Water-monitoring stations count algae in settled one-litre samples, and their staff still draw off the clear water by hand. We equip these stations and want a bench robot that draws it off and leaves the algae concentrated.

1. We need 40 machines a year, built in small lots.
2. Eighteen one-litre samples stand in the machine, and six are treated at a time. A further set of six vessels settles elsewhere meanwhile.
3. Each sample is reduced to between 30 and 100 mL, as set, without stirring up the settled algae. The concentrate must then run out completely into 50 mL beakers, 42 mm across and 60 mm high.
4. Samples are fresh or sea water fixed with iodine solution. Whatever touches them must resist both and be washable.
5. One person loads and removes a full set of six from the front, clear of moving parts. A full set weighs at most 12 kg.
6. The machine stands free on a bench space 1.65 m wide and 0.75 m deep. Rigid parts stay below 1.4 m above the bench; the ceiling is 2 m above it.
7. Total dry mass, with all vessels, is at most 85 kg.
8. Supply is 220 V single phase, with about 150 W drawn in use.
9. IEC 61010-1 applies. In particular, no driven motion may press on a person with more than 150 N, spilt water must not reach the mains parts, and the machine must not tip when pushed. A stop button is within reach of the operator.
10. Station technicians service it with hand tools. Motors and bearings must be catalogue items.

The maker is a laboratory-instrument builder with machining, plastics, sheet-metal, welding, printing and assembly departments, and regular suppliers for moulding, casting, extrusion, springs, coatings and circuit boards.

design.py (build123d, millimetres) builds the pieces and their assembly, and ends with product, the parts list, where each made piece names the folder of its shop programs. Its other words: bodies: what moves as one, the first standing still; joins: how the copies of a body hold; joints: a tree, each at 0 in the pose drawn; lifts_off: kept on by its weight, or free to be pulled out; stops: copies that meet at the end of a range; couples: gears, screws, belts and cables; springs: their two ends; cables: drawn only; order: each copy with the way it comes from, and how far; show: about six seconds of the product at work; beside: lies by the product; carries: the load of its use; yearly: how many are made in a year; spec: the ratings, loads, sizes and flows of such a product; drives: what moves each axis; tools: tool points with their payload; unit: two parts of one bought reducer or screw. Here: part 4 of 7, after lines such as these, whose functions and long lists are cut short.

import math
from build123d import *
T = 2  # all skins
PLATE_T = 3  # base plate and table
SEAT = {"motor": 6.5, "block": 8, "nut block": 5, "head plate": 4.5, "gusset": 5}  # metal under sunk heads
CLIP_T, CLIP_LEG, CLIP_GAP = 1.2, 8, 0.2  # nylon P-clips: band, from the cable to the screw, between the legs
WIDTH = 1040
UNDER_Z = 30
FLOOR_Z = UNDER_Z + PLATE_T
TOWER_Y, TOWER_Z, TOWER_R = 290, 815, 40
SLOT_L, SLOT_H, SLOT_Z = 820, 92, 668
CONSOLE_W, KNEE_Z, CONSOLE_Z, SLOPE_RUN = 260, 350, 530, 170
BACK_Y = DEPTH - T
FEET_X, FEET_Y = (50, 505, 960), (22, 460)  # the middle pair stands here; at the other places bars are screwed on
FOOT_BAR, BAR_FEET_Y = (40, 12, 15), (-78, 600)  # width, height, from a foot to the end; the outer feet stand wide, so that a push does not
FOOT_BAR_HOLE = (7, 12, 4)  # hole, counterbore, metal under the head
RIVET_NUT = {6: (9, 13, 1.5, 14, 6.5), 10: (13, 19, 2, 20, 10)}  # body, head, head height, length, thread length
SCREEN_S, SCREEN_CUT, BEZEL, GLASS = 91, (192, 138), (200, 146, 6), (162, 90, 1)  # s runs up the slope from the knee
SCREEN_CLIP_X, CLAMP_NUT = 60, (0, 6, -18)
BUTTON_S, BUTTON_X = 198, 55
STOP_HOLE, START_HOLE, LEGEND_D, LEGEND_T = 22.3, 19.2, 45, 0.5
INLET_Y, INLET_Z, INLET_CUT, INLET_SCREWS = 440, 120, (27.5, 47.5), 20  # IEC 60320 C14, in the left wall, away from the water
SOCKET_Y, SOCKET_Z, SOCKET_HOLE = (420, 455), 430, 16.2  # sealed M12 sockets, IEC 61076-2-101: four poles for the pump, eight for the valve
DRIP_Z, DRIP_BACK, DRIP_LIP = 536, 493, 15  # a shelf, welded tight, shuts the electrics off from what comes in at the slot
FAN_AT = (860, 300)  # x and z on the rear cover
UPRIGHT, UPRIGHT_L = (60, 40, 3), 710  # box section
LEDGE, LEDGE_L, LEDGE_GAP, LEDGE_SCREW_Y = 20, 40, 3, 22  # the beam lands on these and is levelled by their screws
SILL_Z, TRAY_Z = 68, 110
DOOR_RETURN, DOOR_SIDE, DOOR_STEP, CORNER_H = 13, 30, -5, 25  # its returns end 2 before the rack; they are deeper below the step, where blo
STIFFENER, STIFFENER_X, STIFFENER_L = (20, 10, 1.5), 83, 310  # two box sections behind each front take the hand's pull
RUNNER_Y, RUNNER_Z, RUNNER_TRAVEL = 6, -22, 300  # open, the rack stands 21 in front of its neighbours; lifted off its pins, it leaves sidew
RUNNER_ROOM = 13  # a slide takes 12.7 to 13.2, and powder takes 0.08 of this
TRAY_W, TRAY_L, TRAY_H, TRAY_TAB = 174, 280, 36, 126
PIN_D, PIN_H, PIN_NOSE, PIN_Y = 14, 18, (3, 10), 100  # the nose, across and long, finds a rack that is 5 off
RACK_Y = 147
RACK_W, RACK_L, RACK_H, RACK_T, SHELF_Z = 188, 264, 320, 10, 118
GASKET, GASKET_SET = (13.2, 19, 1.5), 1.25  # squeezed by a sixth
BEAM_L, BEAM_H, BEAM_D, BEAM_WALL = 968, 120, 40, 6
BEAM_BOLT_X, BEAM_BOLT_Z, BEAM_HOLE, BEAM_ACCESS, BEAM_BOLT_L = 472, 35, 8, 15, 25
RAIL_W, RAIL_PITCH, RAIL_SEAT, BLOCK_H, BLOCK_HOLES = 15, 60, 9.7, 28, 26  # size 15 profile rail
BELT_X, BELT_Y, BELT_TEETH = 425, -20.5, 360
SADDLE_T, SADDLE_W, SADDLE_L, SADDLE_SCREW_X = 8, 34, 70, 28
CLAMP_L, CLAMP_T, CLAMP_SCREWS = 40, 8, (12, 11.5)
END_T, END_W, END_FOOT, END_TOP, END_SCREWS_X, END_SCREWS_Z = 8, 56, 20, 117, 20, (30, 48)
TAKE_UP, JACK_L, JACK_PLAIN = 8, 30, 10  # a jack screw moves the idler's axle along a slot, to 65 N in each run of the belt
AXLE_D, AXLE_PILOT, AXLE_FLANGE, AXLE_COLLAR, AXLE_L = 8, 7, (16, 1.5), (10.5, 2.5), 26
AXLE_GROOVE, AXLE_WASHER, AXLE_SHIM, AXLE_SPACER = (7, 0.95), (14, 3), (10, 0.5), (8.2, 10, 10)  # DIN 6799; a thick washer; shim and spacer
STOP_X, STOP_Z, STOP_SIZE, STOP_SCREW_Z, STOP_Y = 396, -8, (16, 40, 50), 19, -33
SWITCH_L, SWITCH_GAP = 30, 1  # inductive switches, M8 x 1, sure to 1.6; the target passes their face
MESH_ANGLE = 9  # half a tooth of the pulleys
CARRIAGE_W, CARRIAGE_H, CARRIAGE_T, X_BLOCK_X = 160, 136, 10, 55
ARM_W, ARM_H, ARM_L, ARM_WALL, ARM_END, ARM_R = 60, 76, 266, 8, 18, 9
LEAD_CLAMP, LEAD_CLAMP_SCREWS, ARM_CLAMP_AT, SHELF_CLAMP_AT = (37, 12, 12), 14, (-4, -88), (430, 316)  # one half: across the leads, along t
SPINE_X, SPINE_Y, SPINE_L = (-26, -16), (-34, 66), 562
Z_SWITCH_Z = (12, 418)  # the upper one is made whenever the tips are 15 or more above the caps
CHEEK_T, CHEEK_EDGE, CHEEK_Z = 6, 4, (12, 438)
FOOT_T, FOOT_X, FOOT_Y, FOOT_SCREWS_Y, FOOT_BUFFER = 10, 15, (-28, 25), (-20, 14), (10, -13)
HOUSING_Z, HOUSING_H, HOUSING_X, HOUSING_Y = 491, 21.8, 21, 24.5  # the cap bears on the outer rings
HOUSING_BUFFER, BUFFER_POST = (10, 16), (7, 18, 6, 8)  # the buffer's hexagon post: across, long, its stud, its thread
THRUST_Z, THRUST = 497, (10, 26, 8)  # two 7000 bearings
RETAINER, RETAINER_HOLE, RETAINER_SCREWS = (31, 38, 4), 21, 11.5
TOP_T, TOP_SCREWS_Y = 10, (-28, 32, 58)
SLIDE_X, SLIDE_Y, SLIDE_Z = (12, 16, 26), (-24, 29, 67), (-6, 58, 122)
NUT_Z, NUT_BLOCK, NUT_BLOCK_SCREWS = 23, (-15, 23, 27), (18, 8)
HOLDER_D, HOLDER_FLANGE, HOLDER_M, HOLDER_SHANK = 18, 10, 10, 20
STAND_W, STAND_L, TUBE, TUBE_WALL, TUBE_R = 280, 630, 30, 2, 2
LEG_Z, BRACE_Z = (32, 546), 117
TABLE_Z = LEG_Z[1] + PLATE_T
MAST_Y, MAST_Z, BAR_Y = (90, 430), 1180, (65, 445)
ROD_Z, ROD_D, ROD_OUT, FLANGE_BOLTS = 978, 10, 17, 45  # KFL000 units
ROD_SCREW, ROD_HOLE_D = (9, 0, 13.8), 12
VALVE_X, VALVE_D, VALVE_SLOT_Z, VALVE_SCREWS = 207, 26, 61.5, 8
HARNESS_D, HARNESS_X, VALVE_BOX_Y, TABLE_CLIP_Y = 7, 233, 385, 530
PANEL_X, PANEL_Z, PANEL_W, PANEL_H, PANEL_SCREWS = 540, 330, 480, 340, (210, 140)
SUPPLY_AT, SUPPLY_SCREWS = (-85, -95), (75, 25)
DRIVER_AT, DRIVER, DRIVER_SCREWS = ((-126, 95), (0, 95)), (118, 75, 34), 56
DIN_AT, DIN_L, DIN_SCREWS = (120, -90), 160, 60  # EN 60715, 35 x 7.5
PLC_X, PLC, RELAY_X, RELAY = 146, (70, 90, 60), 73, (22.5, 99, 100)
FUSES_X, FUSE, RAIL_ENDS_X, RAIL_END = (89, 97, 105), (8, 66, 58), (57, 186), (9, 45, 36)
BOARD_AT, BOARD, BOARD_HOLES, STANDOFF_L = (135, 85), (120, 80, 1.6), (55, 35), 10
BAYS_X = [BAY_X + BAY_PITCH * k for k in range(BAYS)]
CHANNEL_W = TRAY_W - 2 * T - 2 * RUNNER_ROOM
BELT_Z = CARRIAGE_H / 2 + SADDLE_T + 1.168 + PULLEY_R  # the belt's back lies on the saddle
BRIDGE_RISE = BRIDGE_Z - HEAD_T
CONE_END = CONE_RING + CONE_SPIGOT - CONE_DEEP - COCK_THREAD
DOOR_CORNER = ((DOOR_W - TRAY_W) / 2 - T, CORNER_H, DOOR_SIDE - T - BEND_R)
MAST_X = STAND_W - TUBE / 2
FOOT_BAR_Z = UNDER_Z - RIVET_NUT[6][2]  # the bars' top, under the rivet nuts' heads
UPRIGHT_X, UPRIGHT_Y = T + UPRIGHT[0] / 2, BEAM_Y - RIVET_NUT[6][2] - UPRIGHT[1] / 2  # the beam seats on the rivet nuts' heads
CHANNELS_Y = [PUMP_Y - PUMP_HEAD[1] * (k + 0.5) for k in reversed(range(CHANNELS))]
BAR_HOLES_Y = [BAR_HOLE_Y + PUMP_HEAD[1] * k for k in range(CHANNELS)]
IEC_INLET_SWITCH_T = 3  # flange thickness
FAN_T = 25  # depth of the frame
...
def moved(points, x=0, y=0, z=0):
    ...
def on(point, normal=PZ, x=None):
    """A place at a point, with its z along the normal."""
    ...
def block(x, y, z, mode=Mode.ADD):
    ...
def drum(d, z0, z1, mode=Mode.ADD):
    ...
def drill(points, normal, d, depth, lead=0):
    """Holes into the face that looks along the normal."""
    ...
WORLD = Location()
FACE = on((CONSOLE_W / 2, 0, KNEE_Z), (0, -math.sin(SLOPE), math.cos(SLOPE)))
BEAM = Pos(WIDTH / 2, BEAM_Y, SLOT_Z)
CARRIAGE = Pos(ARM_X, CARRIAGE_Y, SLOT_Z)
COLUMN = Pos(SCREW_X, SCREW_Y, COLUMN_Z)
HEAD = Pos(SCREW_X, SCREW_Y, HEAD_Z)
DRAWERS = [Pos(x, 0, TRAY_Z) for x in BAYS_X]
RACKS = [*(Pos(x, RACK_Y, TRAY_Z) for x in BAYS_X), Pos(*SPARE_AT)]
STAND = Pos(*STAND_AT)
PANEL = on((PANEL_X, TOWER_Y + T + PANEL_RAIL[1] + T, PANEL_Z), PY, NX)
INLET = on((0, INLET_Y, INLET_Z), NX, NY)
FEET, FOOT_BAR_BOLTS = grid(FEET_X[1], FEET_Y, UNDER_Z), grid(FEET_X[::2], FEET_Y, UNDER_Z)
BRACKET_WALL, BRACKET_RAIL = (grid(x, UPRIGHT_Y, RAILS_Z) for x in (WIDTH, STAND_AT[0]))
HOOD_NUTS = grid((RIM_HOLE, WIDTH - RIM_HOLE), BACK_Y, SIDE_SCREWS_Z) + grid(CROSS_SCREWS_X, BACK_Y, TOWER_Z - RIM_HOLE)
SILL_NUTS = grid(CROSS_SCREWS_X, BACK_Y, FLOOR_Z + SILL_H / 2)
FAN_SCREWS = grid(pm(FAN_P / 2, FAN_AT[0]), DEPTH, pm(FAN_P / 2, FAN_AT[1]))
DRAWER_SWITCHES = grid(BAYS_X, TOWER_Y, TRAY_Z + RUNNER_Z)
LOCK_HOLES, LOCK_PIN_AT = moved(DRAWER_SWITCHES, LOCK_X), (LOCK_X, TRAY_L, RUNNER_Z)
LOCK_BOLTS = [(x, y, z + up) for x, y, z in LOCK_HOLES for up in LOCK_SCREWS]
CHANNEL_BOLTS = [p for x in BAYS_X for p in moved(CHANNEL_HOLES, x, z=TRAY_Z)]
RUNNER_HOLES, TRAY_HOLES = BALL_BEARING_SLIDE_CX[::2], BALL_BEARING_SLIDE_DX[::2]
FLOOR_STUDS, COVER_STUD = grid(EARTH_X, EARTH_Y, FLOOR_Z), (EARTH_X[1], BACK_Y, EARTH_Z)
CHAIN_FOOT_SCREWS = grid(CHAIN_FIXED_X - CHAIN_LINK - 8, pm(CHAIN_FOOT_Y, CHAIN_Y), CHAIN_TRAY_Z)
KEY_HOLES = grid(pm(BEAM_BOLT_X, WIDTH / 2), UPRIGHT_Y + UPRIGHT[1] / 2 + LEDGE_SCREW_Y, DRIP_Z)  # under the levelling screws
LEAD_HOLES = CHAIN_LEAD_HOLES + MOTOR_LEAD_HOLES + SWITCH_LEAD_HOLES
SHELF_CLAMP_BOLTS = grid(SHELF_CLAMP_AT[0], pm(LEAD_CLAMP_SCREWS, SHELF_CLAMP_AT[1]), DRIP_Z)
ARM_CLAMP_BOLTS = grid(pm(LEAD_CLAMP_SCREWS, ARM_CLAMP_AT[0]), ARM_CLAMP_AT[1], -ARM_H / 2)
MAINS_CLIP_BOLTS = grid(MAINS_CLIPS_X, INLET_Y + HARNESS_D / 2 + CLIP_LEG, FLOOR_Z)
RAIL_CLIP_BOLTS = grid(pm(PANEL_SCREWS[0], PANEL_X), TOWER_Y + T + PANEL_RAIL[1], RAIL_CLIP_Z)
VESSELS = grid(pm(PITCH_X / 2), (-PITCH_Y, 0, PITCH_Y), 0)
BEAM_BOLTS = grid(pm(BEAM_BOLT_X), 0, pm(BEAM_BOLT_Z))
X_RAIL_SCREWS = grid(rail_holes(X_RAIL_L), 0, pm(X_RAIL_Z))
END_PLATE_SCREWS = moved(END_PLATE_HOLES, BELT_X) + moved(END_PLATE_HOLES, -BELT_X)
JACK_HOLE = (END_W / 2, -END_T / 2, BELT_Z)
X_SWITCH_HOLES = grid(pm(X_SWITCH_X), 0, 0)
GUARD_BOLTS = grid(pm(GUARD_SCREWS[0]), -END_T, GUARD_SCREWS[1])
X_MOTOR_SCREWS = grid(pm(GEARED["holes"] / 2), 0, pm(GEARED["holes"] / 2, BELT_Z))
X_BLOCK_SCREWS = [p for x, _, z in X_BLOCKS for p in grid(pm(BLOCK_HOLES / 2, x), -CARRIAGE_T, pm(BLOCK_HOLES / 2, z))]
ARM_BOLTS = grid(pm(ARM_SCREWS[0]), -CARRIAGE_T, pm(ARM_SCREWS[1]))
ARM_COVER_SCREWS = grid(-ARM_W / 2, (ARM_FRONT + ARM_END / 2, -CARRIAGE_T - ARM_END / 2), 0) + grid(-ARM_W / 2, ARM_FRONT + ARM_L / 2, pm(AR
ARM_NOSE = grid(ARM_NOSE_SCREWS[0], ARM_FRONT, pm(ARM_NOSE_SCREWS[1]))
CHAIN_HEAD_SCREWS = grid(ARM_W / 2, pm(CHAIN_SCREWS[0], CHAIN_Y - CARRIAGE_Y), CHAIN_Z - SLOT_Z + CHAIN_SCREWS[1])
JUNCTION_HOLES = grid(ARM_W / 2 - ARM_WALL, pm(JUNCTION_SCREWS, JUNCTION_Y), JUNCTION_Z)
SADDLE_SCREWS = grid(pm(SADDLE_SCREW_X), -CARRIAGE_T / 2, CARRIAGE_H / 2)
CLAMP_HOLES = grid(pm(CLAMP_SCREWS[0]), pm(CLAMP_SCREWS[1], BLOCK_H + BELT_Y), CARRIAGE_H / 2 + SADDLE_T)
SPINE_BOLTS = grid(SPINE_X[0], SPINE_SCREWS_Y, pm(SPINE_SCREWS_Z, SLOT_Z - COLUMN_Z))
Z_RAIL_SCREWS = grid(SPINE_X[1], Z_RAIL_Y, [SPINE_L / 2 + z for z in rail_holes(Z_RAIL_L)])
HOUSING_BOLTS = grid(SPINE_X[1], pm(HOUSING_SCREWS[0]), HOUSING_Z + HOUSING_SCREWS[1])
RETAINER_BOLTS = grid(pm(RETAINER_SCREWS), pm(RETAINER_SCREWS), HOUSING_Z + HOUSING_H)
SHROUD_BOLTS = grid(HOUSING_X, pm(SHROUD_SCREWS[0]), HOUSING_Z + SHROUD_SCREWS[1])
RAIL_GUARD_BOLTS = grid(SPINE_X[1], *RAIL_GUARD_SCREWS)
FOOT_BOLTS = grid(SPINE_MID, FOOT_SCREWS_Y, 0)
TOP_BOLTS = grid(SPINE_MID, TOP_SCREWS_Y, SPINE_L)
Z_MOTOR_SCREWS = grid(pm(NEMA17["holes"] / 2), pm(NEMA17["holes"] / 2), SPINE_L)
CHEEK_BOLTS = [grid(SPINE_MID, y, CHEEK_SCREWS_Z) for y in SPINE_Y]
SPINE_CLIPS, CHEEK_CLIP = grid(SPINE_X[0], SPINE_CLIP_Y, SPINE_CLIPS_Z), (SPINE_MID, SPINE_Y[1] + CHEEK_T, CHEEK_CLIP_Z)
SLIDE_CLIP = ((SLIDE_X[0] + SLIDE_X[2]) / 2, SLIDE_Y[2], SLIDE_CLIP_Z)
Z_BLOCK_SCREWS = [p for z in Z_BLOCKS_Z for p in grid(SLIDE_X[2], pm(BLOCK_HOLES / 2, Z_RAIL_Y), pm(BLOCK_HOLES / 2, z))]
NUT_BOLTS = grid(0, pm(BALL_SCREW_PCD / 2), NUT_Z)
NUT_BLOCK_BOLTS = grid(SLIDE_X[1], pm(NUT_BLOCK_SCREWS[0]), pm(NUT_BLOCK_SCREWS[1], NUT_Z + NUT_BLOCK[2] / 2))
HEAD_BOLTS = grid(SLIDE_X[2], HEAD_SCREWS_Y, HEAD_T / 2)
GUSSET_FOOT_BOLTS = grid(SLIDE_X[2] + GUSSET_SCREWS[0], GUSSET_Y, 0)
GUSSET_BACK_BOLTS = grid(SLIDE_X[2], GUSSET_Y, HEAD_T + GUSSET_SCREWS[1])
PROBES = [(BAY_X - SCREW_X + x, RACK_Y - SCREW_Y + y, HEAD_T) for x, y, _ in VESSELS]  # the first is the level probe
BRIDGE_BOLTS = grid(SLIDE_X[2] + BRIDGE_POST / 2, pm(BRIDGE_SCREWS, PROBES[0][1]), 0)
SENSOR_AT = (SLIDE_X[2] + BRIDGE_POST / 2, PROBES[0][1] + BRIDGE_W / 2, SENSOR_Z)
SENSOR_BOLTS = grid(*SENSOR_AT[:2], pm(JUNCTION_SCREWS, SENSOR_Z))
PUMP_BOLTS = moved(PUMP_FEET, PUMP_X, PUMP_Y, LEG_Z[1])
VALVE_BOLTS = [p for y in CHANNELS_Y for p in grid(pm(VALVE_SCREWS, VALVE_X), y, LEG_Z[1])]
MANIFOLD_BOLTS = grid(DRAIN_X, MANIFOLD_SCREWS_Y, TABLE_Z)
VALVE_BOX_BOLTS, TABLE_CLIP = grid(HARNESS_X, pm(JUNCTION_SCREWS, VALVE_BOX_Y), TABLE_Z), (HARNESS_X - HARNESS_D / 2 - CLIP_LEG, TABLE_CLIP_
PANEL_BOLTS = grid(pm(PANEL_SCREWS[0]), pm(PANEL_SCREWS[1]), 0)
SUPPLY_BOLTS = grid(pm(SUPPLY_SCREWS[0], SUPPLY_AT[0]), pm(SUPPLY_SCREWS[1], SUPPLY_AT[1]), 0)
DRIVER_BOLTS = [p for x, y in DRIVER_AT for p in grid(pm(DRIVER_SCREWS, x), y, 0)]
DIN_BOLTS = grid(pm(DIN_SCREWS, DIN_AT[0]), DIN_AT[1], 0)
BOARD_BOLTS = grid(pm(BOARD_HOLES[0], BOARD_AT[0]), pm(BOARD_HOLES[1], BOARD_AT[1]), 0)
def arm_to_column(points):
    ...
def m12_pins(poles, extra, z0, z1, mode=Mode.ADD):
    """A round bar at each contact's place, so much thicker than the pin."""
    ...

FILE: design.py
def make_m12_plug_body(poles):
    d, length = M12_BODY
    with BuildPart() as body:
        drum(M12_SLEEVE[0], 0.4, M12_RING[1] + 1)
        drum(d, M12_RING[1] + 0.1, length - 10)
        with BuildSketch(Plane.XY.offset(length - 10)):  # the gland nut
            Circle(d / 2 - 0.8)
            with PolarLocations(d / 2 - 0.8, 12):
                Circle(0.7, mode=Mode.SUBTRACT)
        extrude(amount=10)
        drum(HARNESS_D, length - 12, length, Mode.SUBTRACT)
        drum(M12_SLEEVE[1], 0, M12_REACH + 0.5, Mode.SUBTRACT)
        block(pm(0.35), pm(0.25, M12_SLEEVE[1] / 2), (0.4, M12_REACH + 0.9))  # key
        m12_pins(poles, 0.06, 0, M12_RING[1], Mode.SUBTRACT)
    return body.part


def make_m12_plug_ring():
    d, length = M12_RING
    with BuildPart() as ring:
        drum(M12_MATE, 0, length)
        chamfer(ring.faces().sort_by(Axis.Z)[0].edges(), 0.4)
        with BuildSketch(Plane.XY.offset(M12_REACH)):
            Circle(d / 2)
            with PolarLocations(d / 2, 24):
                Rectangle(0.7, 0.7, mode=Mode.SUBTRACT)
        extrude(amount=length - M12_REACH)
        drum(M12_SLEEVE[0] + 0.2, 0, length, Mode.SUBTRACT)
    return ring.part


def make_m12_plug_pins(poles):
    with BuildPart() as pins:
        m12_pins(poles, 0, 1.5, M12_RING[1])
    return pins.part


def make_ring_terminal_terminal():
    with BuildPart() as terminal:
        with BuildSketch():
            Circle(RING_TERMINAL_B / 2)
            with Locations((RING_TERMINAL_F / 2 - 0.1, 0)):
                Rectangle(RING_TERMINAL_F - 0.2, 0.85 * RING_TERMINAL_BARREL)  # the neck, which runs into the barrel
            Circle(RING_TERMINAL_HOLE / 2, mode=Mode.SUBTRACT)
        extrude(amount=RING_TERMINAL_T)
        with BuildSketch(Plane.YZ.offset(RING_TERMINAL_F - 0.8)):
            with Locations((0, RING_TERMINAL_BARREL / 2)):
                Circle(RING_TERMINAL_BARREL / 2)
                Circle(RING_TERMINAL_BARREL / 2 - RING_TERMINAL_T, mode=Mode.SUBTRACT)
        extrude(amount=RING_TERMINAL_BARRELL)
    return terminal.part


def make_ring_terminal_sleeve():
    with BuildPart() as sleeve:
        with BuildSketch(Plane.YZ.offset(RING_TERMINAL_F)):
            with Locations((0, RING_TERMINAL_BARREL / 2)):
                Circle(RING_TERMINAL_SLEEVE / 2)
                Circle(RING_TERMINAL_BARREL / 2 + 0.03, mode=Mode.SUBTRACT)
        extrude(amount=RING_TERMINAL_H)
        fillet(sleeve.edges().filter_by(GeomType.CIRCLE).group_by(Axis.X)[-1].sort_by(SortBy.RADIUS)[-1], 0.2)
    return sleeve.part

def make_timing_pulley_pulley():
    with BuildSketch() as groove:
        Polygon((0.3, TIMING_PULLEY_TOP / 2), (-TIMING_PULLEY_DEPTH, TIMING_PULLEY_BOT / 2), (-TIMING_PULLEY_DEPTH, -TIMING_PULLEY_BOT / 2), (0.3, -TIMING_PULLEY_TOP / 2), align=None)
        fillet(groove.vertices().sort_by(Axis.X)[:2], TIMING_PULLEY_ROUND)
    with BuildPart() as pulley:
        with Locations((0, 0, TIMING_PULLEY_HUBL)):
            Cylinder(TIMING_PULLEY_OD / 2 - TIMING_PULLEY_DEPTH - 0.4, TIMING_PULLEY_L - TIMING_PULLEY_HUBL, align=(Align.CENTER, Align.CENTER, Align.MIN))
        with Locations((0, 0, TIMING_PULLEY_HUBL), (0, 0, TIMING_PULLEY_L - TIMING_PULLEY_FT)):
            Cylinder(TIMING_PULLEY_FD / 2, TIMING_PULLEY_FT, align=(Align.CENTER, Align.CENTER, Align.MIN))
        Cylinder(TIMING_PULLEY_HUB / 2, TIMING_PULLEY_HUBL, align=(Align.CENTER, Align.CENTER, Align.MIN))
        Cylinder(TIMING_PULLEY_BORE / 2, 3 * TIMING_PULLEY_L, mode=Mode.SUBTRACT)
        if TIMING_PULLEY_KEYW:
            with Locations((TIMING_PULLEY_BORE / 4 + TIMING_PULLEY_KEYH / 2, 0, 0)):
                Box(TIMING_PULLEY_BORE / 2 + TIMING_PULLEY_KEYH, TIMING_PULLEY_KEYW, 3 * TIMING_PULLEY_L, mode=Mode.SUBTRACT)
        for turn in (0, 90):  # threaded holes for the set screws
            with Locations(Location((0, 0, TIMING_PULLEY_HUBL / 2), (0, 0, turn)) * Location((0, 0, 0), (0, 90, 0))):
                Cylinder(TIMING_PULLEY_SCREW / 2 + 0.03, TIMING_PULLEY_HUB, align=(Align.CENTER, Align.CENTER, Align.MIN), mode=Mode.SUBTRACT)
        with BuildSketch(Plane.XY.offset(TIMING_PULLEY_HUBL + TIMING_PULLEY_FT)):
            Circle(TIMING_PULLEY_OD / 2)
            Circle(TIMING_PULLEY_OD / 2 - TIMING_PULLEY_DEPTH - 0.4, mode=Mode.SUBTRACT)
            with PolarLocations(TIMING_PULLEY_OD / 2, TIMING_PULLEY_TEETH):
                add(groove.sketch, mode=Mode.SUBTRACT)
        extrude(amount=TIMING_PULLEY_FACE)
    return pulley.part


def make_timing_pulley_set_screws():
    with BuildPart() as screws:
        for turn, start in ((0, TIMING_PULLEY_BORE / 2 + TIMING_PULLEY_KEYH), (90, TIMING_PULLEY_BORE / 2)):  # one bears on the key, if any, the other on the shaft
            with BuildSketch(Plane(Location((0, 0, TIMING_PULLEY_HUBL / 2), (0, 0, turn)) * Location((start, 0, 0), (0, 90, 0)))):
                Circle(TIMING_PULLEY_SCREW / 2)
            extrude(amount=TIMING_PULLEY_SCREWL)
            with BuildSketch(Plane(Location((0, 0, TIMING_PULLEY_HUBL / 2), (0, 0, turn)) * Location((start + TIMING_PULLEY_SCREWL, 0, 0), (0, 90, 0)))):
                RegularPolygon(TIMING_PULLEY_SOCKET / 2, 6, major_radius=False)
            extrude(amount=-TIMING_PULLEY_SCREWL / 2, mode=Mode.SUBTRACT)
    return screws.part


def timing_belt_helper(s, h):
    # the point that lies s along the loop, clockwise from the top of pulley 1, and h outside the pitch line
    r1, r2 = TIMING_BELT_N1 * TIMING_BELT_PITCH / (2 * math.pi), TIMING_BELT_N2 * TIMING_BELT_PITCH / (2 * math.pi)
    a = math.asin((r1 - r2) / TIMING_BELT_C)
    run = TIMING_BELT_C * math.cos(a)
    if s < run:  # upper run
        return (r1 + h) * math.sin(a) + s * math.cos(a), (r1 + h) * math.cos(a) - s * math.sin(a)
    s -= run
    if s < r2 * (math.pi - 2 * a):  # round pulley 2
        t = math.pi / 2 - a - s / r2
        return TIMING_BELT_C + (r2 + h) * math.cos(t), (r2 + h) * math.sin(t)
    s -= r2 * (math.pi - 2 * a)
    if s < run:  # lower run
        return TIMING_BELT_C + (r2 + h) * math.sin(a) - s * math.cos(a), -(r2 + h) * math.cos(a) - s * math.sin(a)
    t = a - math.pi / 2 - (s - run) / r1  # round pulley 1
    return (r1 + h) * math.cos(t), (r1 + h) * math.sin(t)


def make_timing_belt_belt():
    half = [(u, -TIMING_BELT_PLD - depth) for u, depth in TIMING_BELT_TOOTH]
    inside = [timing_belt_helper((k + 0.5) * TIMING_BELT_PITCH + u, h) for k in range(TIMING_BELT_TEETH) for u, h in [(-u, h) for u, h in half[::-1]] + half]
    a = math.asin((TIMING_BELT_N1 - TIMING_BELT_N2) * TIMING_BELT_PITCH / (2 * math.pi * TIMING_BELT_C))
    r1, r2 = [n * TIMING_BELT_PITCH / (2 * math.pi) + TIMING_BELT_BACK for n in (TIMING_BELT_N1, TIMING_BELT_N2)]
    top1, top2 = (r1 * math.sin(a), r1 * math.cos(a)), (TIMING_BELT_C + r2 * math.sin(a), r2 * math.cos(a))
    with BuildPart() as belt:
        with BuildLine(Plane.XY.offset(-TIMING_BELT_W / 2)) as back:  # the smooth back
            Line(top1, top2)
            ThreePointArc(top2, (TIMING_BELT_C + r2, 0), (top2[0], -top2[1]))
            Line((top2[0], -top2[1]), (top1[0], -top1[1]))
            ThreePointArc((top1[0], -top1[1]), (-r1, 0), top1)
        extrude(Face(back.wire(), [Wire.make_polygon([(x, y, -TIMING_BELT_W / 2) for x, y in inside])]), amount=TIMING_BELT_W, dir=(0, 0, 1))
        if TIMING_BELT_GAP:  # the ends of an open belt
            with Locations((TIMING_BELT_C / 2, -(r1 + r2) / 2, 0)):
                Box(TIMING_BELT_GAP, r1 + r2 - 4 * TIMING_BELT_BACK, TIMING_BELT_W, mode=Mode.SUBTRACT)
    return belt.part


def ball_bearing_slide_helper(height, web, lip, turned, back, front):
    low = min(web, lip)
    with BuildPart() as rail:
        with BuildSketch(Plane.YZ.offset(back)):
            with Locations((0, low)):
                Rectangle(height, abs(lip - web), align=(Align.CENTER, Align.MIN))
            with Locations((0, low + (BALL_BEARING_SLIDE_T if web < lip else -BALL_BEARING_SLIDE_T))):
                Rectangle(height - 2 * BALL_BEARING_SLIDE_T - 2 * turned, abs(lip - web), align=(Align.CENTER, Align.MIN), mode=Mode.SUBTRACT)
            with Locations((0, (web + lip) / 2)):
                Rectangle(height - 2 * BALL_BEARING_SLIDE_T, abs(lip - web) - 2 * BALL_BEARING_SLIDE_T, mode=Mode.SUBTRACT)  # the edges turn in over the balls
        extrude(amount=front - back)
        fillet(rail.edges().filter_by(Axis.X).group_by(Axis.Z)[0 if web < lip else -1], BALL_BEARING_SLIDE_T)
    return rail.part


def ball_bearing_slide_stop(z, moving):
    """A lug of an end stop; the moving one meets the standing one after half of the slide's travel."""
    back, length, across = BALL_BEARING_SLIDE_STOP
    rear = -back - (RUNNER_TRAVEL / 2 + length) * moving
    block((rear, rear + length), across, z)


def make_ball_bearing_slide_latch():
    with BuildPart() as latch:  # it stops the drawer rail, and is pressed aside to part the slide
        ball_bearing_slide_stop((3.4 + BALL_BEARING_SLIDE_T, 9.5), False)
    return latch.part


def make_ball_bearing_slide_cabinet_rail():
    with BuildPart() as rail:
        add(ball_bearing_slide_helper(BALL_BEARING_SLIDE_H, 0, BALL_BEARING_SLIDE_DEEP - 1.8, 1.5, -BALL_BEARING_SLIDE_L, 0))
        with Locations(*[Location((-BALL_BEARING_SLIDE_L / 2, s * (BALL_BEARING_SLIDE_H + BALL_BEARING_SLIDE_MH - 2 * BALL_BEARING_SLIDE_T) / 4, 7.6), (0, 90, 0)) for s in (-1, 1)]):
            Cylinder(BALL_BEARING_SLIDE_BALL / 2 + 0.05, BALL_BEARING_SLIDE_L + 1, mode=Mode.SUBTRACT)  # the balls' tracks
        with Locations((-BALL_BEARING_SLIDE_L + BALL_BEARING_SLIDE_T / 2, 0, 0)):
            Box(BALL_BEARING_SLIDE_T, BALL_BEARING_SLIDE_H / 3, BALL_BEARING_SLIDE_DEEP - 3, align=(Align.CENTER, Align.CENTER, Align.MIN))  # the stop at the back
        with Locations(*[(-x, 0, BALL_BEARING_SLIDE_T) for x in BALL_BEARING_SLIDE_CX]):
            Hole(BALL_BEARING_SLIDE_HOLE / 2)
        with BuildSketch():
            with Locations(*[(-x - 16, 0) for x in BALL_BEARING_SLIDE_CX[:2]]):
                SlotOverall(10, BALL_BEARING_SLIDE_HOLE, rotation=90)
        extrude(amount=BALL_BEARING_SLIDE_T, mode=Mode.SUBTRACT)  # to set the height
        ball_bearing_slide_stop((0, 3.2), False)
    return rail.part


def make_ball_bearing_slide_middle_rail():
    with BuildPart() as rail:
        add(ball_bearing_slide_helper(BALL_BEARING_SLIDE_MH, 3.4, BALL_BEARING_SLIDE_DEEP - 1.4, 1.5, BALL_BEARING_SLIDE_T - BALL_BEARING_SLIDE_L, -BALL_BEARING_SLIDE_T))
        with Locations(*[(-x, 0, 4) for x in BALL_BEARING_SLIDE_CX]):
            Hole(5)  # lets the cabinet's screws through
        with Locations(*[Location((-0.74 * BALL_BEARING_SLIDE_L, s * (BALL_BEARING_SLIDE_H + BALL_BEARING_SLIDE_MH - 2 * BALL_BEARING_SLIDE_T) / 4, 7.6), (0, 90, 0)) for s in (-1, 1)]):
            Cylinder(BALL_BEARING_SLIDE_BALL / 2, 0.44 * BALL_BEARING_SLIDE_L)
        with Locations(*[Location((-0.26 * BALL_BEARING_SLIDE_L, s * (BALL_BEARING_SLIDE_MH + BALL_BEARING_SLIDE_DH - 2 * BALL_BEARING_SLIDE_T) / 4, 7.6), (0, 90, 0)) for s in (-1, 1)]):
            Cylinder(BALL_BEARING_SLIDE_BALL / 2, 0.44 * BALL_BEARING_SLIDE_L)  # the inner rows
        ball_bearing_slide_stop((1.4, 4), True)
    return rail.part


def make_ball_bearing_slide_drawer_rail():
    with BuildPart() as rail:
        add(ball_bearing_slide_helper(BALL_BEARING_SLIDE_DH, RUNNER_ROOM, 5.2, 0, 3 - BALL_BEARING_SLIDE_L, 0))  # it floats out to fill its room
        with Locations(*[Location((-BALL_BEARING_SLIDE_L / 2, s * (BALL_BEARING_SLIDE_MH + BALL_BEARING_SLIDE_DH - 2 * BALL_BEARING_SLIDE_T) / 4, 7.6), (0, 90, 0)) for s in (-1, 1)]):
            Cylinder(BALL_BEARING_SLIDE_BALL / 2 + 0.05, BALL_BEARING_SLIDE_L + 1, mode=Mode.SUBTRACT)
        block((-BALL_BEARING_SLIDE_T, 0), pm(BALL_BEARING_SLIDE_H / 6), (3.4, RUNNER_ROOM))  # the tab at the front, which pushes the middle rail home
        ball_bearing_slide_stop((7, RUNNER_ROOM), True)
        with Locations(*[(-x, 0, RUNNER_ROOM) for x in BALL_BEARING_SLIDE_DX]):
            Hole(BALL_BEARING_SLIDE_HOLE / 2)
    return rail.part


def make_ball_screw_screw():
    low = (Align.CENTER, Align.CENTER, Align.MIN)
    with BuildPart() as screw:
        Cylinder(BALL_SCREW_D0 / 2, BALL_SCREW_LT, align=low)  # the ball thread, at its major diameter
        chamfer(screw.edges().filter_by(GeomType.CIRCLE).sort_by(Axis.Z)[-1], 0.05 * BALL_SCREW_D0)
        drum(BALL_SCREW_COLLAR[0], 0, BALL_SCREW_COLLAR[1])
        with Locations((0, 0, -BALL_SCREW_JL)):
            Cylinder(BALL_SCREW_J / 2, BALL_SCREW_JL, align=low)
        with Locations((0, 0, -BALL_SCREW_JL - BALL_SCREW_BL)):
            Cylinder(BALL_SCREW_B / 2, BALL_SCREW_BL, align=low)
        with Locations((0, 0, BALL_SCREW_LT)):
            Cylinder(BALL_SCREW_K / 2, BALL_SCREW_KL, align=low)
        ends = screw.edges().filter_by(GeomType.CIRCLE).sort_by(Axis.Z)
        chamfer([ends[0], ends[-1]], 0.5)
        with BuildSketch(Plane.XY.offset(BALL_SCREW_LT + BALL_SCREW_KB)):  # circlip groove
            Circle(BALL_SCREW_K / 2 + 1)
            Circle(BALL_SCREW_GD / 2, mode=Mode.SUBTRACT)
        extrude(amount=BALL_SCREW_GW, mode=Mode.SUBTRACT)
        with BuildSketch():  # the inner ring's corner clears here, and its face lies on the collar
            Circle(BALL_SCREW_J / 2 + 1)
            Circle(BALL_SCREW_RELIEF[0] / 2, mode=Mode.SUBTRACT)
        extrude(amount=-BALL_SCREW_RELIEF[1], mode=Mode.SUBTRACT)
        with BuildSketch(Plane.XY.offset(BALL_SCREW_JT - BALL_SCREW_JL)):  # run-out of the lock nut's thread
            Circle(BALL_SCREW_J / 2 + 1)
            Circle(BALL_SCREW_J / 2 - 0.7 * BALL_SCREW_JP, mode=Mode.SUBTRACT)
        extrude(amount=1.5 * BALL_SCREW_JP, mode=Mode.SUBTRACT)
    return screw.part


def make_ball_screw_nut():
    low = (Align.CENTER, Align.CENTER, Align.MIN)
    with BuildPart() as nut:
        with Locations((0, 0, BALL_SCREW_NUTZ - BALL_SCREW_FT)):
            Cylinder(BALL_SCREW_FD / 2, BALL_SCREW_FT, align=low)
            Box(BALL_SCREW_FD, BALL_SCREW_FLAT, BALL_SCREW_FT, align=low, mode=Mode.INTERSECT)
        with Locations(*[(BALL_SCREW_PCD / 2 * math.cos(math.radians(a)), BALL_SCREW_PCD / 2 * math.sin(math.radians(a)), BALL_SCREW_NUTZ) for a in BALL_SCREW_ANGLES]):
            Hole(BALL_SCREW_HOLE / 2)
        with Locations((0, 0, BALL_SCREW_NUTZ)):
            Cylinder(BALL_SCREW_ND / 2, BALL_SCREW_NL - BALL_SCREW_FT, align=low)
        chamfer(nut.edges().filter_by(GeomType.CIRCLE).sort_by(Axis.Z)[-1], 0.8)
        with Locations((0, 0, BALL_SCREW_NUTZ)):
            Hole(BALL_SCREW_D0 / 2 + 0.2)
        with Locations((0, 0, BALL_SCREW_NUTZ - BALL_SCREW_FT), (0, 0, BALL_SCREW_NUTZ + BALL_SCREW_NL - BALL_SCREW_FT)):  # seats of the wipers
            Cylinder(BALL_SCREW_D0 / 2 + 0.25 * (BALL_SCREW_ND - BALL_SCREW_D0), 2, mode=Mode.SUBTRACT)
        drill([(0, -BALL_SCREW_FLAT / 2, BALL_SCREW_NUTZ - BALL_SCREW_FT / 2)], NY, BALL_SCREW_OIL - 3, 3, 1.5)
    return nut.part


def make_levelling_foot_fixed_stud():
    with BuildPart() as stud:
        with Locations((0, 0, 3 - LEVELLING_FOOT_FIXED_H)):  # moulded into the base to 3 mm above the floor
            Cylinder(LEVELLING_FOOT_FIXED_M / 2, LEVELLING_FOOT_FIXED_STUD + LEVELLING_FOOT_FIXED_H - 3, align=(Align.CENTER, Align.CENTER, Align.MIN))
        chamfer(stud.edges().sort_by(Axis.Z)[-1], LEVELLING_FOOT_FIXED_PITCH * 0.6)
    return stud.part


def make_levelling_foot_fixed_base():
    with BuildPart() as base:
        with Locations((0, 0, -LEVELLING_FOOT_FIXED_H)):
            Cylinder(LEVELLING_FOOT_FIXED_D / 2, LEVELLING_FOOT_FIXED_RIM, align=(Align.CENTER, Align.CENTER, Align.MIN))
            fillet(base.edges().sort_by(Axis.Z)[-1], LEVELLING_FOOT_FIXED_RIM * 0.4)
            chamfer(base.edges().sort_by(Axis.Z)[0], 0.6)
            with Locations((0, 0, LEVELLING_FOOT_FIXED_RIM)):
                Cone(LEVELLING_FOOT_FIXED_D * 0.36, LEVELLING_FOOT_FIXED_AF * 0.58, 2, align=(Align.CENTER, Align.CENTER, Align.MIN))
        with BuildSketch():
            RegularPolygon(LEVELLING_FOOT_FIXED_AF / 2, 6, major_radius=False)
        extrude(amount=-LEVELLING_FOOT_FIXED_HEX)
        with Locations((0, 0, 3 - LEVELLING_FOOT_FIXED_H)):
            Cylinder(LEVELLING_FOOT_FIXED_M / 2, LEVELLING_FOOT_FIXED_H, align=(Align.CENTER, Align.CENTER, Align.MIN), mode=Mode.SUBTRACT)
    return base.part


def make_external_circlip_ring():
    inner = EXTERNAL_CIRCLIP_GROOVE / 2  # it sits on the groove's floor
    across = EXTERNAL_CIRCLIP_GAP / 2 + EXTERNAL_CIRCLIP_WIDE / 2  # from the middle to a plier hole
    with BuildPart() as ring:
        with BuildSketch() as flat:
            with Locations((0, 0.2 * EXTERNAL_CIRCLIP_B)):
                Circle(inner + 0.8 * EXTERNAL_CIRCLIP_B)  # off centre: the ring thins towards its lugs
            with Locations((-across, -0.6 * inner), (across, -0.6 * inner)):
                Rectangle(EXTERNAL_CIRCLIP_WIDE, inner + EXTERNAL_CIRCLIP_LUG, align=(Align.CENTER, Align.MAX))
            Circle(inner + EXTERNAL_CIRCLIP_LUG, mode=Mode.INTERSECT)
            Circle(inner, mode=Mode.SUBTRACT)
            Rectangle(EXTERNAL_CIRCLIP_GAP, inner + 2 * EXTERNAL_CIRCLIP_LUG, align=(Align.CENTER, Align.MAX), mode=Mode.SUBTRACT)
            fillet(flat.vertices(), 0.15 * EXTERNAL_CIRCLIP_B)
            down = math.sqrt((inner + EXTERNAL_CIRCLIP_LUG - EXTERNAL_CIRCLIP_HOLE) ** 2 - across**2)
            with Locations((-across, -down), (across, -down)):
                Circle(EXTERNAL_CIRCLIP_HOLE / 2, mode=Mode.SUBTRACT)  # for the pliers
        extrude(amount=EXTERNAL_CIRCLIP_T)
    return ring.part


def make_spring_washer_washer():
    with BuildPart() as washer:
        Cylinder(SPRING_WASHER_OD / 2, SPRING_WASHER_S, align=(Align.CENTER, Align.CENTER, Align.MIN))
        Cylinder(SPRING_WASHER_OD / 2 - SPRING_WASHER_B, 3 * SPRING_WASHER_S, mode=Mode.SUBTRACT)
        with Locations(Location((SPRING_WASHER_OD / 2, 0, SPRING_WASHER_S / 2), (30, 0, 0))):  # the slanting split
            Box(SPRING_WASHER_OD / 2, 0.12 * SPRING_WASHER_B + 0.1, 4 * SPRING_WASHER_S, mode=Mode.SUBTRACT)
    return washer.part


# ======== where each copy stands
def at(frame, points, normal=PZ, x=None):
    return [frame * on(p, normal, x) for p in points]


def under(frames, places):
    return [frame * place for frame in frames for place in places]


LEGS = grid((TUBE / 2, MAST_X), (TUBE / 2, STAND_L - TUBE / 2), LEG_Z[0])
ALL_FEET = at(WORLD, moved(FEET, z=-UNDER_Z)) + at(STAND, moved(LEGS, z=-LEG_Z[0]))
BAR_FEET = at(WORLD, grid(FEET_X[::2], BAR_FEET_Y, 0))
RUNNERS = [on((side * CHANNEL_W / 2, RUNNER_Y, RUNNER_Z), (side, 0, 0), NY) for side in (-1, 1)]
LOCKS = at(WORLD, moved(LOCK_HOLES, y=T), PY, NX)
LEDGES = at(WORLD, grid(pm(BEAM_BOLT_X, WIDTH / 2), UPRIGHT_Y + UPRIGHT[1] / 2, SLOT_Z - BEAM_H / 2 - LEDGE_GAP - LEDGE / 2), PY)
SEATS = under(RACKS, [Pos(x, y, SHELF_Z) for x, y, _ in VESSELS])
COCKS = under(RACKS, [Pos(x, y, SHELF_Z + CONE_END - GASKET_SET) * Rot(0, 0, math.copysign(90, x)) for x, y, _ in VESSELS])  # the keys face the rack's open sides
SCREEN = FACE * Pos(0, SCREEN_S, 0)
SCREEN_CLAMPS = [SCREEN * Rot(0, 0, turn) * Pos(x, SCREEN_CUT[1] / 2 - 0.5, 0) for turn in (0, 180) for x in pm(SCREEN_CLIP_X)]
STOP = FACE * Pos(-BUTTON_X, BUTTON_S, LEGEND_T)
START = FACE * Pos(BUTTON_X, BUTTON_S, 0)
SOCKETS = dict(zip(("Pump", "Valve"), at(WORLD, grid(WIDTH, SOCKET_Y, SOCKET_Z), PX)))
SOCKET_PARTS, PLUG_PARTS = ("socket shell", "socket insert", "socket contacts"), ("plug body", "plug ring", "plug pins")
PLUGGED = Pos(0, 0, M12_FLANGE[1] - M12_REACH)
EARTHS = [*at(WORLD, FLOOR_STUDS), on(COVER_STUD, NY, NZ)]  # the supply's earth, the bonding stud, the rear cover
EARTH_RINGS = [EARTHS[k] * Pos(0, 0, 3.2 + below * RING_TERMINAL_T) * Rot(0, 0, turn) for k, below, turn in ((0, 0, 180), (1, 0, 180), (1, 1, 90), (2, 0, 0))]
EARTH_WASHERS = [stud * Pos(0, 0, 3.2 + rings * RING_TERMINAL_T) for stud, rings in zip(EARTHS, (1, 2, 1))]
FAN = on((FAN_AT[0], BACK_Y - FAN_T, FAN_AT[1]), PY, NX)
SUPPLY = PANEL * Pos(*SUPPLY_AT) * Rot(0, 0, 180)
X_MOTOR = BEAM * on((BELT_X, 0, BELT_Z), NY)
X_SHAFT = X_MOTOR * Rot(0, 0, MESH_ANGLE)
X_PULLEY = X_SHAFT * Pos(0, 0, AXLE_COLLAR[1]) * Rot(0, 0, 90)
AXLE = BEAM * on((-BELT_X, -END_T, BELT_Z), NY)
IDLER_BEARINGS = [AXLE * Pos(0, 0, AXLE_COLLAR[1] + z) for z in (0, 15)]
STOP_FACE = STOP_X - STOP_SIZE[0] / 2
END_PLATES = [BEAM * Pos(x, 0, 0) for x in pm(BELT_X)]
X_SWITCHES = at(BEAM, moved(X_SWITCH_HOLES, y=SWITCH_GAP - BLOCK_H), NY)
Z_SWITCHES = at(COLUMN, grid(NUT_BLOCK[0] - SWITCH_GAP, 0, Z_SWITCH_Z), PX)
BAY_SWITCHES = at(WORLD, grid(BAYS_X, TRAY_L + SWITCH_GAP, TRAY_Z + RUNNER_Z), NY)
Z_MOTOR = COLUMN * on((0, 0, SPINE_L + TOP_T), NZ)
THRUST_TOP = THRUST_Z + 2 * THRUST[2]
THRUST_BEARINGS = at(COLUMN, grid(0, 0, (THRUST_Z, THRUST_Z + THRUST[2])))
FOOT_BEARING = COLUMN * Pos(0, 0, -BALL_SCREW_KB)
HOLDERS = at(HEAD, moved(PROBES[:1], z=BRIDGE_RISE) + PROBES[1:])
FLANGES = [STAND * on((MAST_X, y + side * TUBE / 2, ROD_Z), (0, side, 0), PZ) for y, side in zip(MAST_Y, (-1, 1))]
VALVES = at(STAND, grid(VALVE_X, CHANNELS_Y, TABLE_Z))
BULKHEADS = at(STAND, grid(MAST_X, BAR_HOLES_Y, MAST_Z + TUBE))
SENSOR = HEAD * on(SENSOR_AT, PY, PZ)
BUNDLE_CLIPS = at(COLUMN, SPINE_CLIPS, NX, PY)
LOOP_CLIPS = [COLUMN * on(CHEEK_CLIP, PY, NX), HEAD * on(SLIDE_CLIP, PY, PX)]
HARNESS_CLIP = STAND * on(TABLE_CLIP, PZ, NX)
MAINS_CLIPS = at(WORLD, MAINS_CLIP_BOLTS, PZ, PY) + at(WORLD, RAIL_CLIP_BOLTS[1:], PY, NX)
LOOM_CLIP = on(RAIL_CLIP_BOLTS[0], PY, PZ)
CLIP_TOP = Pos(0, 0, 2 * CLIP_T + CLIP_GAP)
LEAD_CLAMPS = [on((*SHELF_CLAMP_AT, DRIP_Z + LEAD_CLAMP[2]), PZ, PY), CARRIAGE * on((*ARM_CLAMP_AT, ARM_WALL - ARM_H / 2 + LEAD_CLAMP[2]), PZ, NX)]
TOP_STOP = COLUMN * on((*HOUSING_BUFFER, HOUSING_Z), NZ)

# All screws of the X unit, the column and the head go in with medium thread lock, except those in plastics.
SCREWS = {  # name: standard, places
    "Cover screw": ("ISO7380 M4x8", at(WORLD, moved(HOOD_NUTS + SILL_NUTS, y=T), PY)),
    "Foot bar screw": ("ISO4762 M6x20", at(WORLD, moved(FOOT_BAR_BOLTS, z=FOOT_BAR_Z - FOOT_BAR_HOLE[2] - UNDER_Z), NZ)),
    "Fan screw": ("ISO7380 M4x12", at(WORLD, FAN_SCREWS, PY)),
    "Inlet screw": ("ISO10642 M3x10", at(INLET, grid(pm(INLET_SCREWS), 0, IEC_INLET_SWITCH_T + 0.1))),
    "Screen clamp screw": ("ISO4762 M4x20", under(SCREEN_CLAMPS, [on((*CLAMP_NUT[:2], -T - 20), NZ)])),
    "Panel screw": ("ISO7380 M4x8", at(PANEL, PANEL_BOLTS)),
    "Supply screw": ("ISO7380 M4x5", at(PANEL, moved(SUPPLY_BOLTS, z=-T), NZ)),
    "Driver screw": ("ISO4762 M4x10", at(PANEL, moved(DRIVER_BOLTS, z=4))),
    "DIN rail screw": ("ISO7380 M4x6", at(PANEL, moved(DIN_BOLTS, z=1))),
    "Board screw": ("ISO7380 M3x6", at(PANEL, moved(BOARD_BOLTS, z=STANDOFF_L - T + BOARD[2]))),
    "Channel screw": ("ISO7380 M4x8", at(WORLD, CHANNEL_BOLTS)),
    "Wall slide screw": ("ISO7380 M4x6", under(DRAWERS, under(RUNNERS, [Pos(-y, 0, BALL_BEARING_SLIDE_T) for y in RUNNER_HOLES]))),
    "Tray slide screw with thread lock": ("ISO7380 M4x6", under(DRAWERS, under(RUNNERS, [on((-y, 0, RUNNER_ROOM - BALL_BEARING_SLIDE_T), NZ) for y in TRAY_HOLES]))),
    "Rack pin screw with thread lock": ("ISO7380 M4x8", under(DRAWERS, at(WORLD, grid(0, pm(PIN_Y, RACK_Y), -T), NZ))),
    "Lock pin screw with thread lock": ("ISO7380 M4x10", under(DRAWERS, at(WORLD, moved([LOCK_PIN_AT], y=-T), NY))),
    "Lock screw": ("ISO7380 M4x8", at(WORLD, LOCK_BOLTS, NY)),
    "Levelling screw": ("ISO4762 M6x30", under(LEDGES, [on((0, 30 - LEDGE_GAP - LEDGE / 2, LEDGE_SCREW_Y), PY)])),
    "X rail screw": ("ISO4762 M4x16", at(BEAM, moved(X_RAIL_SCREWS, y=-RAIL_SEAT), NY)),
    "End plate screw": ("ISO4762 M5x16", at(BEAM, moved(END_PLATE_SCREWS, y=-END_T), NY)),
    "X motor screw": ("ISO4762 M3x12", at(BEAM, moved(X_MOTOR_SCREWS, BELT_X, -END_T), NY)),
    "Jack screw": (f"ISO4762 M4x{JACK_L}", at(END_PLATES[0], [(AXLE_D / 2 + JACK_L, *JACK_HOLE[1:])], PX)),
    "Axle screw": ("ISO4762 M4x12", at(AXLE, [(0, 0, -END_T - AXLE_WASHER[1])], NZ)),
    "Guard screw": ("ISO4762 M4x14", under(END_PLATES, at(WORLD, moved(GUARD_BOLTS, y=END_T), PY))),
    "Stop block screw": ("ISO4762 M5x45", at(BEAM, grid(pm(STOP_X), -STOP_SIZE[1], pm(STOP_SCREW_Z, STOP_Z)), NY)),
    "X block screw": ("ISO4762 M4x14", at(CARRIAGE, X_BLOCK_SCREWS, NY)),
    "Arm bolt": ("ISO4762 M6x20", at(CARRIAGE, moved(ARM_BOLTS, y=CARRIAGE_T), PY)),
    "Saddle screw": ("ISO4762 M4x16", at(CARRIAGE, moved(SADDLE_SCREWS, z=SADDLE_T))),
    "Belt clamp screw": ("ISO4762 M4x14", at(CARRIAGE, moved(CLAMP_HOLES, z=CLAMP_T))),
    "Arm cover screw": ("ISO7380 M4x8", at(CARRIAGE, moved(ARM_COVER_SCREWS, -T), NX)),
    "Junction screw": ("ISO4762 M4x10", at(CARRIAGE, moved(JUNCTION_HOLES, -4), NX)),
    "Chain head screw": ("ISO4762 M4x10", at(CARRIAGE, moved(CHAIN_HEAD_SCREWS, 4), PX)),
    "Chain foot screw": ("ISO7380 M4x8", at(WORLD, moved(CHAIN_FOOT_SCREWS, z=2.5))),

    "Shelf clamp screw": ("ISO4762 M4x30", at(WORLD, moved(SHELF_CLAMP_BOLTS, z=2 * LEAD_CLAMP[2]))),
    "Arm clamp screw": ("ISO4762 M4x40", at(CARRIAGE, ARM_CLAMP_BOLTS, NZ)),
    "Housing clip screw": ("ISO7380 M4x8", under([*MAINS_CLIPS, LOOM_CLIP], [CLIP_TOP])),
    "Rail guard screw": ("ISO7380 M3x8", at(COLUMN, moved(RAIL_GUARD_BOLTS, T), PX)),
    "Spring plate screw": ("ISO4762 M4x50", at(HEAD, moved(NUT_BOLTS, z=-BALL_SCREW_FT), NZ)),
    "Spine bolt": ("ISO4762 M6x16", at(COLUMN, moved(SPINE_BOLTS, -ARM_WALL), NX)),
    "Z rail screw": ("ISO4762 M4x16", at(COLUMN, moved(Z_RAIL_SCREWS, RAIL_SEAT), PX)),
    "Housing bolt": ("ISO4762 M5x20", at(COLUMN, moved(HOUSING_BOLTS, SPINE_X[0] - SPINE_X[1]), NX)),
    "Retainer screw": ("ISO4762 M3x10", at(COLUMN, [(x, y, THRUST_TOP + RETAINER[2]) for x, y, _ in RETAINER_BOLTS])),
    "Foot bolt": ("ISO4762 M5x20", at(COLUMN, moved(FOOT_BOLTS, z=-FOOT_T), NZ)),
    "Top bolt": ("ISO4762 M5x20", at(COLUMN, moved(TOP_BOLTS, z=TOP_T))),
    "Z motor screw": ("ISO4762 M3x10", at(COLUMN, moved(Z_MOTOR_SCREWS, z=TOP_T - SEAT["motor"]), NZ)),
    "Coupling cover screw": ("ISO7380 M3x6", at(COLUMN, moved(SHROUD_BOLTS, T), PX)),
    "Cheek screw": ("ISO4762 M4x16", at(COLUMN, moved(CHEEK_BOLTS[0] + arm_to_column(ARM_NOSE), y=-CHEEK_T), NY) + at(COLUMN, moved(CHEEK_BOLTS[1], y=CHEEK_T), PY)),
    "Column clip screw": ("ISO7380 M4x8", under(BUNDLE_CLIPS + LOOP_CLIPS[:1], [CLIP_TOP])),
    "Slide clip screw": ("ISO7380 M4x8", [LOOP_CLIPS[1] * CLIP_TOP]),
    "Z block screw": ("ISO4762 M4x12", at(HEAD, moved(Z_BLOCK_SCREWS, SLIDE_X[0] + SEAT["block"] - SLIDE_X[2]), PX)),
    "Nut block screw": ("ISO4762 M4x12", at(HEAD, moved(NUT_BLOCK_BOLTS, SEAT["nut block"]), PX)),
    "Level detector screw": ("ISO4762 M4x10", at(HEAD, moved(SENSOR_BOLTS, y=4), PY)),
    "Head plate screw": ("ISO4762 M5x16", at(HEAD, moved(HEAD_BOLTS, -SEAT["head plate"]), NX)),
    "Gusset back screw": ("ISO4762 M4x12", at(HEAD, moved(GUSSET_BACK_BOLTS, -SEAT["gusset"]), NX)),
    "Head underside screw": ("ISO4762 M4x16", at(HEAD, GUSSET_FOOT_BOLTS + BRIDGE_BOLTS, NZ)),
    "Probe set screw": ("ISO4026 M3x6", under(HOLDERS, [on((HOLDER_D / 2, 0, HOLDER_FLANGE / 2), PX)])),
    "Flange bolt": ("ISO4762 M6x45", under(FLANGES, [Pos(x, 0, 5.5) for x in pm(FLANGE_BOLTS / 2)])),
    "Rod set screw": ("ISO4026 M3x4", under(FLANGES, [on(ROD_SCREW, PX)])),
    "Valve screw": ("ISO4762 M3x8", at(STAND, VALVE_BOLTS, NZ)),
    "Manifold screw": ("ISO7380 M4x12", at(STAND, MANIFOLD_BOLTS)),
    "Pump screw": ("ISO7380 M4x10", at(STAND, PUMP_BOLTS, NZ)),
    "Valve box screw": ("ISO7380 M4x10", at(STAND, moved(VALVE_BOX_BOLTS, z=4))),
    "Harness clip screw": ("ISO7380 M4x8", [HARNESS_CLIP * CLIP_TOP]),
}

PLACES = {
    # housing
    **dict.fromkeys(("Base plate", "Front skin", "Hood", "Tower front", "Left deck", "Right deck", "Drip shelf", "Chain tray", "Rear sill", "Rear cover"), [WORLD]),
    "Console side": [Pos(CONSOLE_W - T, 0, 0)],
    "Beam ledge": LEDGES,
    "Base nut": at(WORLD, moved(CHANNEL_BOLTS, z=-T - PLATE_T) + moved(MAINS_CLIP_BOLTS, z=-PLATE_T), NZ),
    "Upright": [Pos(UPRIGHT_X, UPRIGHT_Y, FLOOR_Z), Pos(WIDTH - UPRIGHT_X, UPRIGHT_Y, FLOOR_Z) * Rot(0, 0, 180)],
    "Panel rail": [Pos(x, TOWER_Y + T, FLOOR_Z) for x in pm(PANEL_SCREWS[0], PANEL_X)],
    "Hood nut": at(WORLD, moved(HOOD_NUTS, y=-T), NY),
    "Sill nut": at(WORLD, moved(SILL_NUTS, y=-T), NY),
    "Panel rail nut": at(PANEL, moved(PANEL_BOLTS[::-1], z=-2 * T), NZ),
    "Rail clip nut": at(WORLD, moved(RAIL_CLIP_BOLTS, y=-T), NY),
    "Chain tray nut": at(WORLD, moved(CHAIN_FOOT_SCREWS, z=-T), NZ),
    "Shelf nut": at(WORLD, moved(SHELF_CLAMP_BOLTS, z=-T), NZ),
    "Shelf grommet": at(WORLD, LEAD_HOLES),
    "Shelf plug": at(WORLD, KEY_HOLES),
    "Beam rivet nut": at(BEAM, moved(BEAM_BOLTS, y=-RIVET_NUT[6][2]), PY),
    "Foot rivet nut": at(WORLD, FEET, NZ),
    "Bar rivet nut": at(WORLD, FOOT_BAR_BOLTS, NZ),
    "Wall rivet nut": at(WORLD, BRACKET_WALL, PX),
    "Foot bar": [Pos(x, 0, FOOT_BAR_Z) for x in FEET_X[::2]],
    **dict.fromkeys(("Foot stud", "Foot base"), under(ALL_FEET + BAR_FEET, [Pos(0, 0, LEVELLING_FOOT_FIXED_H)])),
    "Foot lock nut": under(ALL_FEET, [on((0, 0, UNDER_Z - RIVET_NUT[10][2]), NZ)]) + under(BAR_FEET, [Pos(0, 0, FOOT_BAR_Z)]),  # on top of the bars
    # electrics
    "Screen": [SCREEN],
    "Screen glass": [SCREEN * Pos(0, 0, BEZEL[2] - 2 * GLASS[2])],
    "Screen clamp": SCREEN_CLAMPS,
    "Stop legend": [STOP * Pos(0, 0, -LEGEND_T)],
    **dict.fromkeys(("Stop body", "Stop head", "Stop nut", "Stop contacts"), [STOP]),
    **dict.fromkeys(("Start body", "Start button", "Start nut"), [START]),
    **dict.fromkeys(("Mains inlet", "Mains rocker"), [INLET]),
    "Inlet nut": at(INLET, grid(pm(INLET_SCREWS), 0, -T), NZ),
    **{f"{name} {part}": [place] for name, place in SOCKETS.items() for part in SOCKET_PARTS},
    **{f"{name} socket nut": [place * on((0, 0, -T), NZ)] for name, place in SOCKETS.items()},
    **{f"{name} {part}": [place * PLUGGED] for name, place in SOCKETS.items() for part in PLUG_PARTS},
    "Earth stud": [stud * Pos(0, 0, -sheet) for stud, sheet in zip(EARTHS, (PLATE_T, PLATE_T, T))],
    "Earth washer": EARTH_WASHERS,
    "Earth nut": EARTHS + under(EARTH_WASHERS, [Pos(0, 0, SPRING_WASHER_S)]),
    **dict.fromkeys(("Earth terminal", "Earth terminal sleeve"), EARTH_RINGS),
    **dict.fromkeys(("Fan frame", "Fan rotor"), [FAN]),
    "Fan nut": at(WORLD, moved(FAN_SCREWS, y=-T - FAN_FL), NY),
    "Electrics panel": [PANEL],
    "Panel nut": at(PANEL, moved(DRIVER_BOLTS + DIN_BOLTS, z=-T), NZ),
    "Board standoff": at(PANEL, moved(BOARD_BOLTS, z=-T)),
    "Interface board": [PANEL * Pos(*BOARD_AT, STANDOFF_L - T)],
    **dict.fromkeys(("Power supply", "Terminal cover"), [SUPPLY]),
    "X driver": [PANEL * Pos(*DRIVER_AT[0])],
    "Z driver": [PANEL * Pos(*DRIVER_AT[1])],
    "DIN rail": [PANEL * Pos(*DIN_AT)],
    "PLC": [PANEL * Pos(PLC_X, DIN_AT[1])],
    "Safety relay": [PANEL * Pos(RELAY_X, DIN_AT[1])],
    "Fuse terminal": at(PANEL, grid(FUSES_X, DIN_AT[1], 0)),
    "Rail end": at(PANEL, grid(RAIL_ENDS_X, DIN_AT[1], 0)),
    "Mains clip": MAINS_CLIPS,
    "Loom clip": [LOOM_CLIP],
    "Drawer switch": BAY_SWITCHES,
    "Drawer switch nut": at(WORLD, DRAWER_SWITCHES, NY) + at(WORLD, moved(DRAWER_SWITCHES, y=T), PY),
    # drawers, racks and vessels
    **dict.fromkeys(("Slide channel", "Drawer front", "Drawer tray"), DRAWERS),
    "Front stiffener": under(DRAWERS, at(WORLD, grid(pm(STIFFENER_X), T + STIFFENER[1] / 2, 0))),
    "Drawer corner": under(DRAWERS, at(WORLD, grid(pm((TRAY_W + DOOR_CORNER[0]) / 2), DOOR_SIDE, RUNNER_Z), NY)),
    **dict.fromkeys(("Wall slide rail", "Middle slide rail", "Slide latch", "Tray slide rail"), under(DRAWERS, RUNNERS)),
    "Tray nut": under(DRAWERS, under(RUNNERS, [Pos(-y, 0, RUNNER_ROOM + T) for y in TRAY_HOLES])),
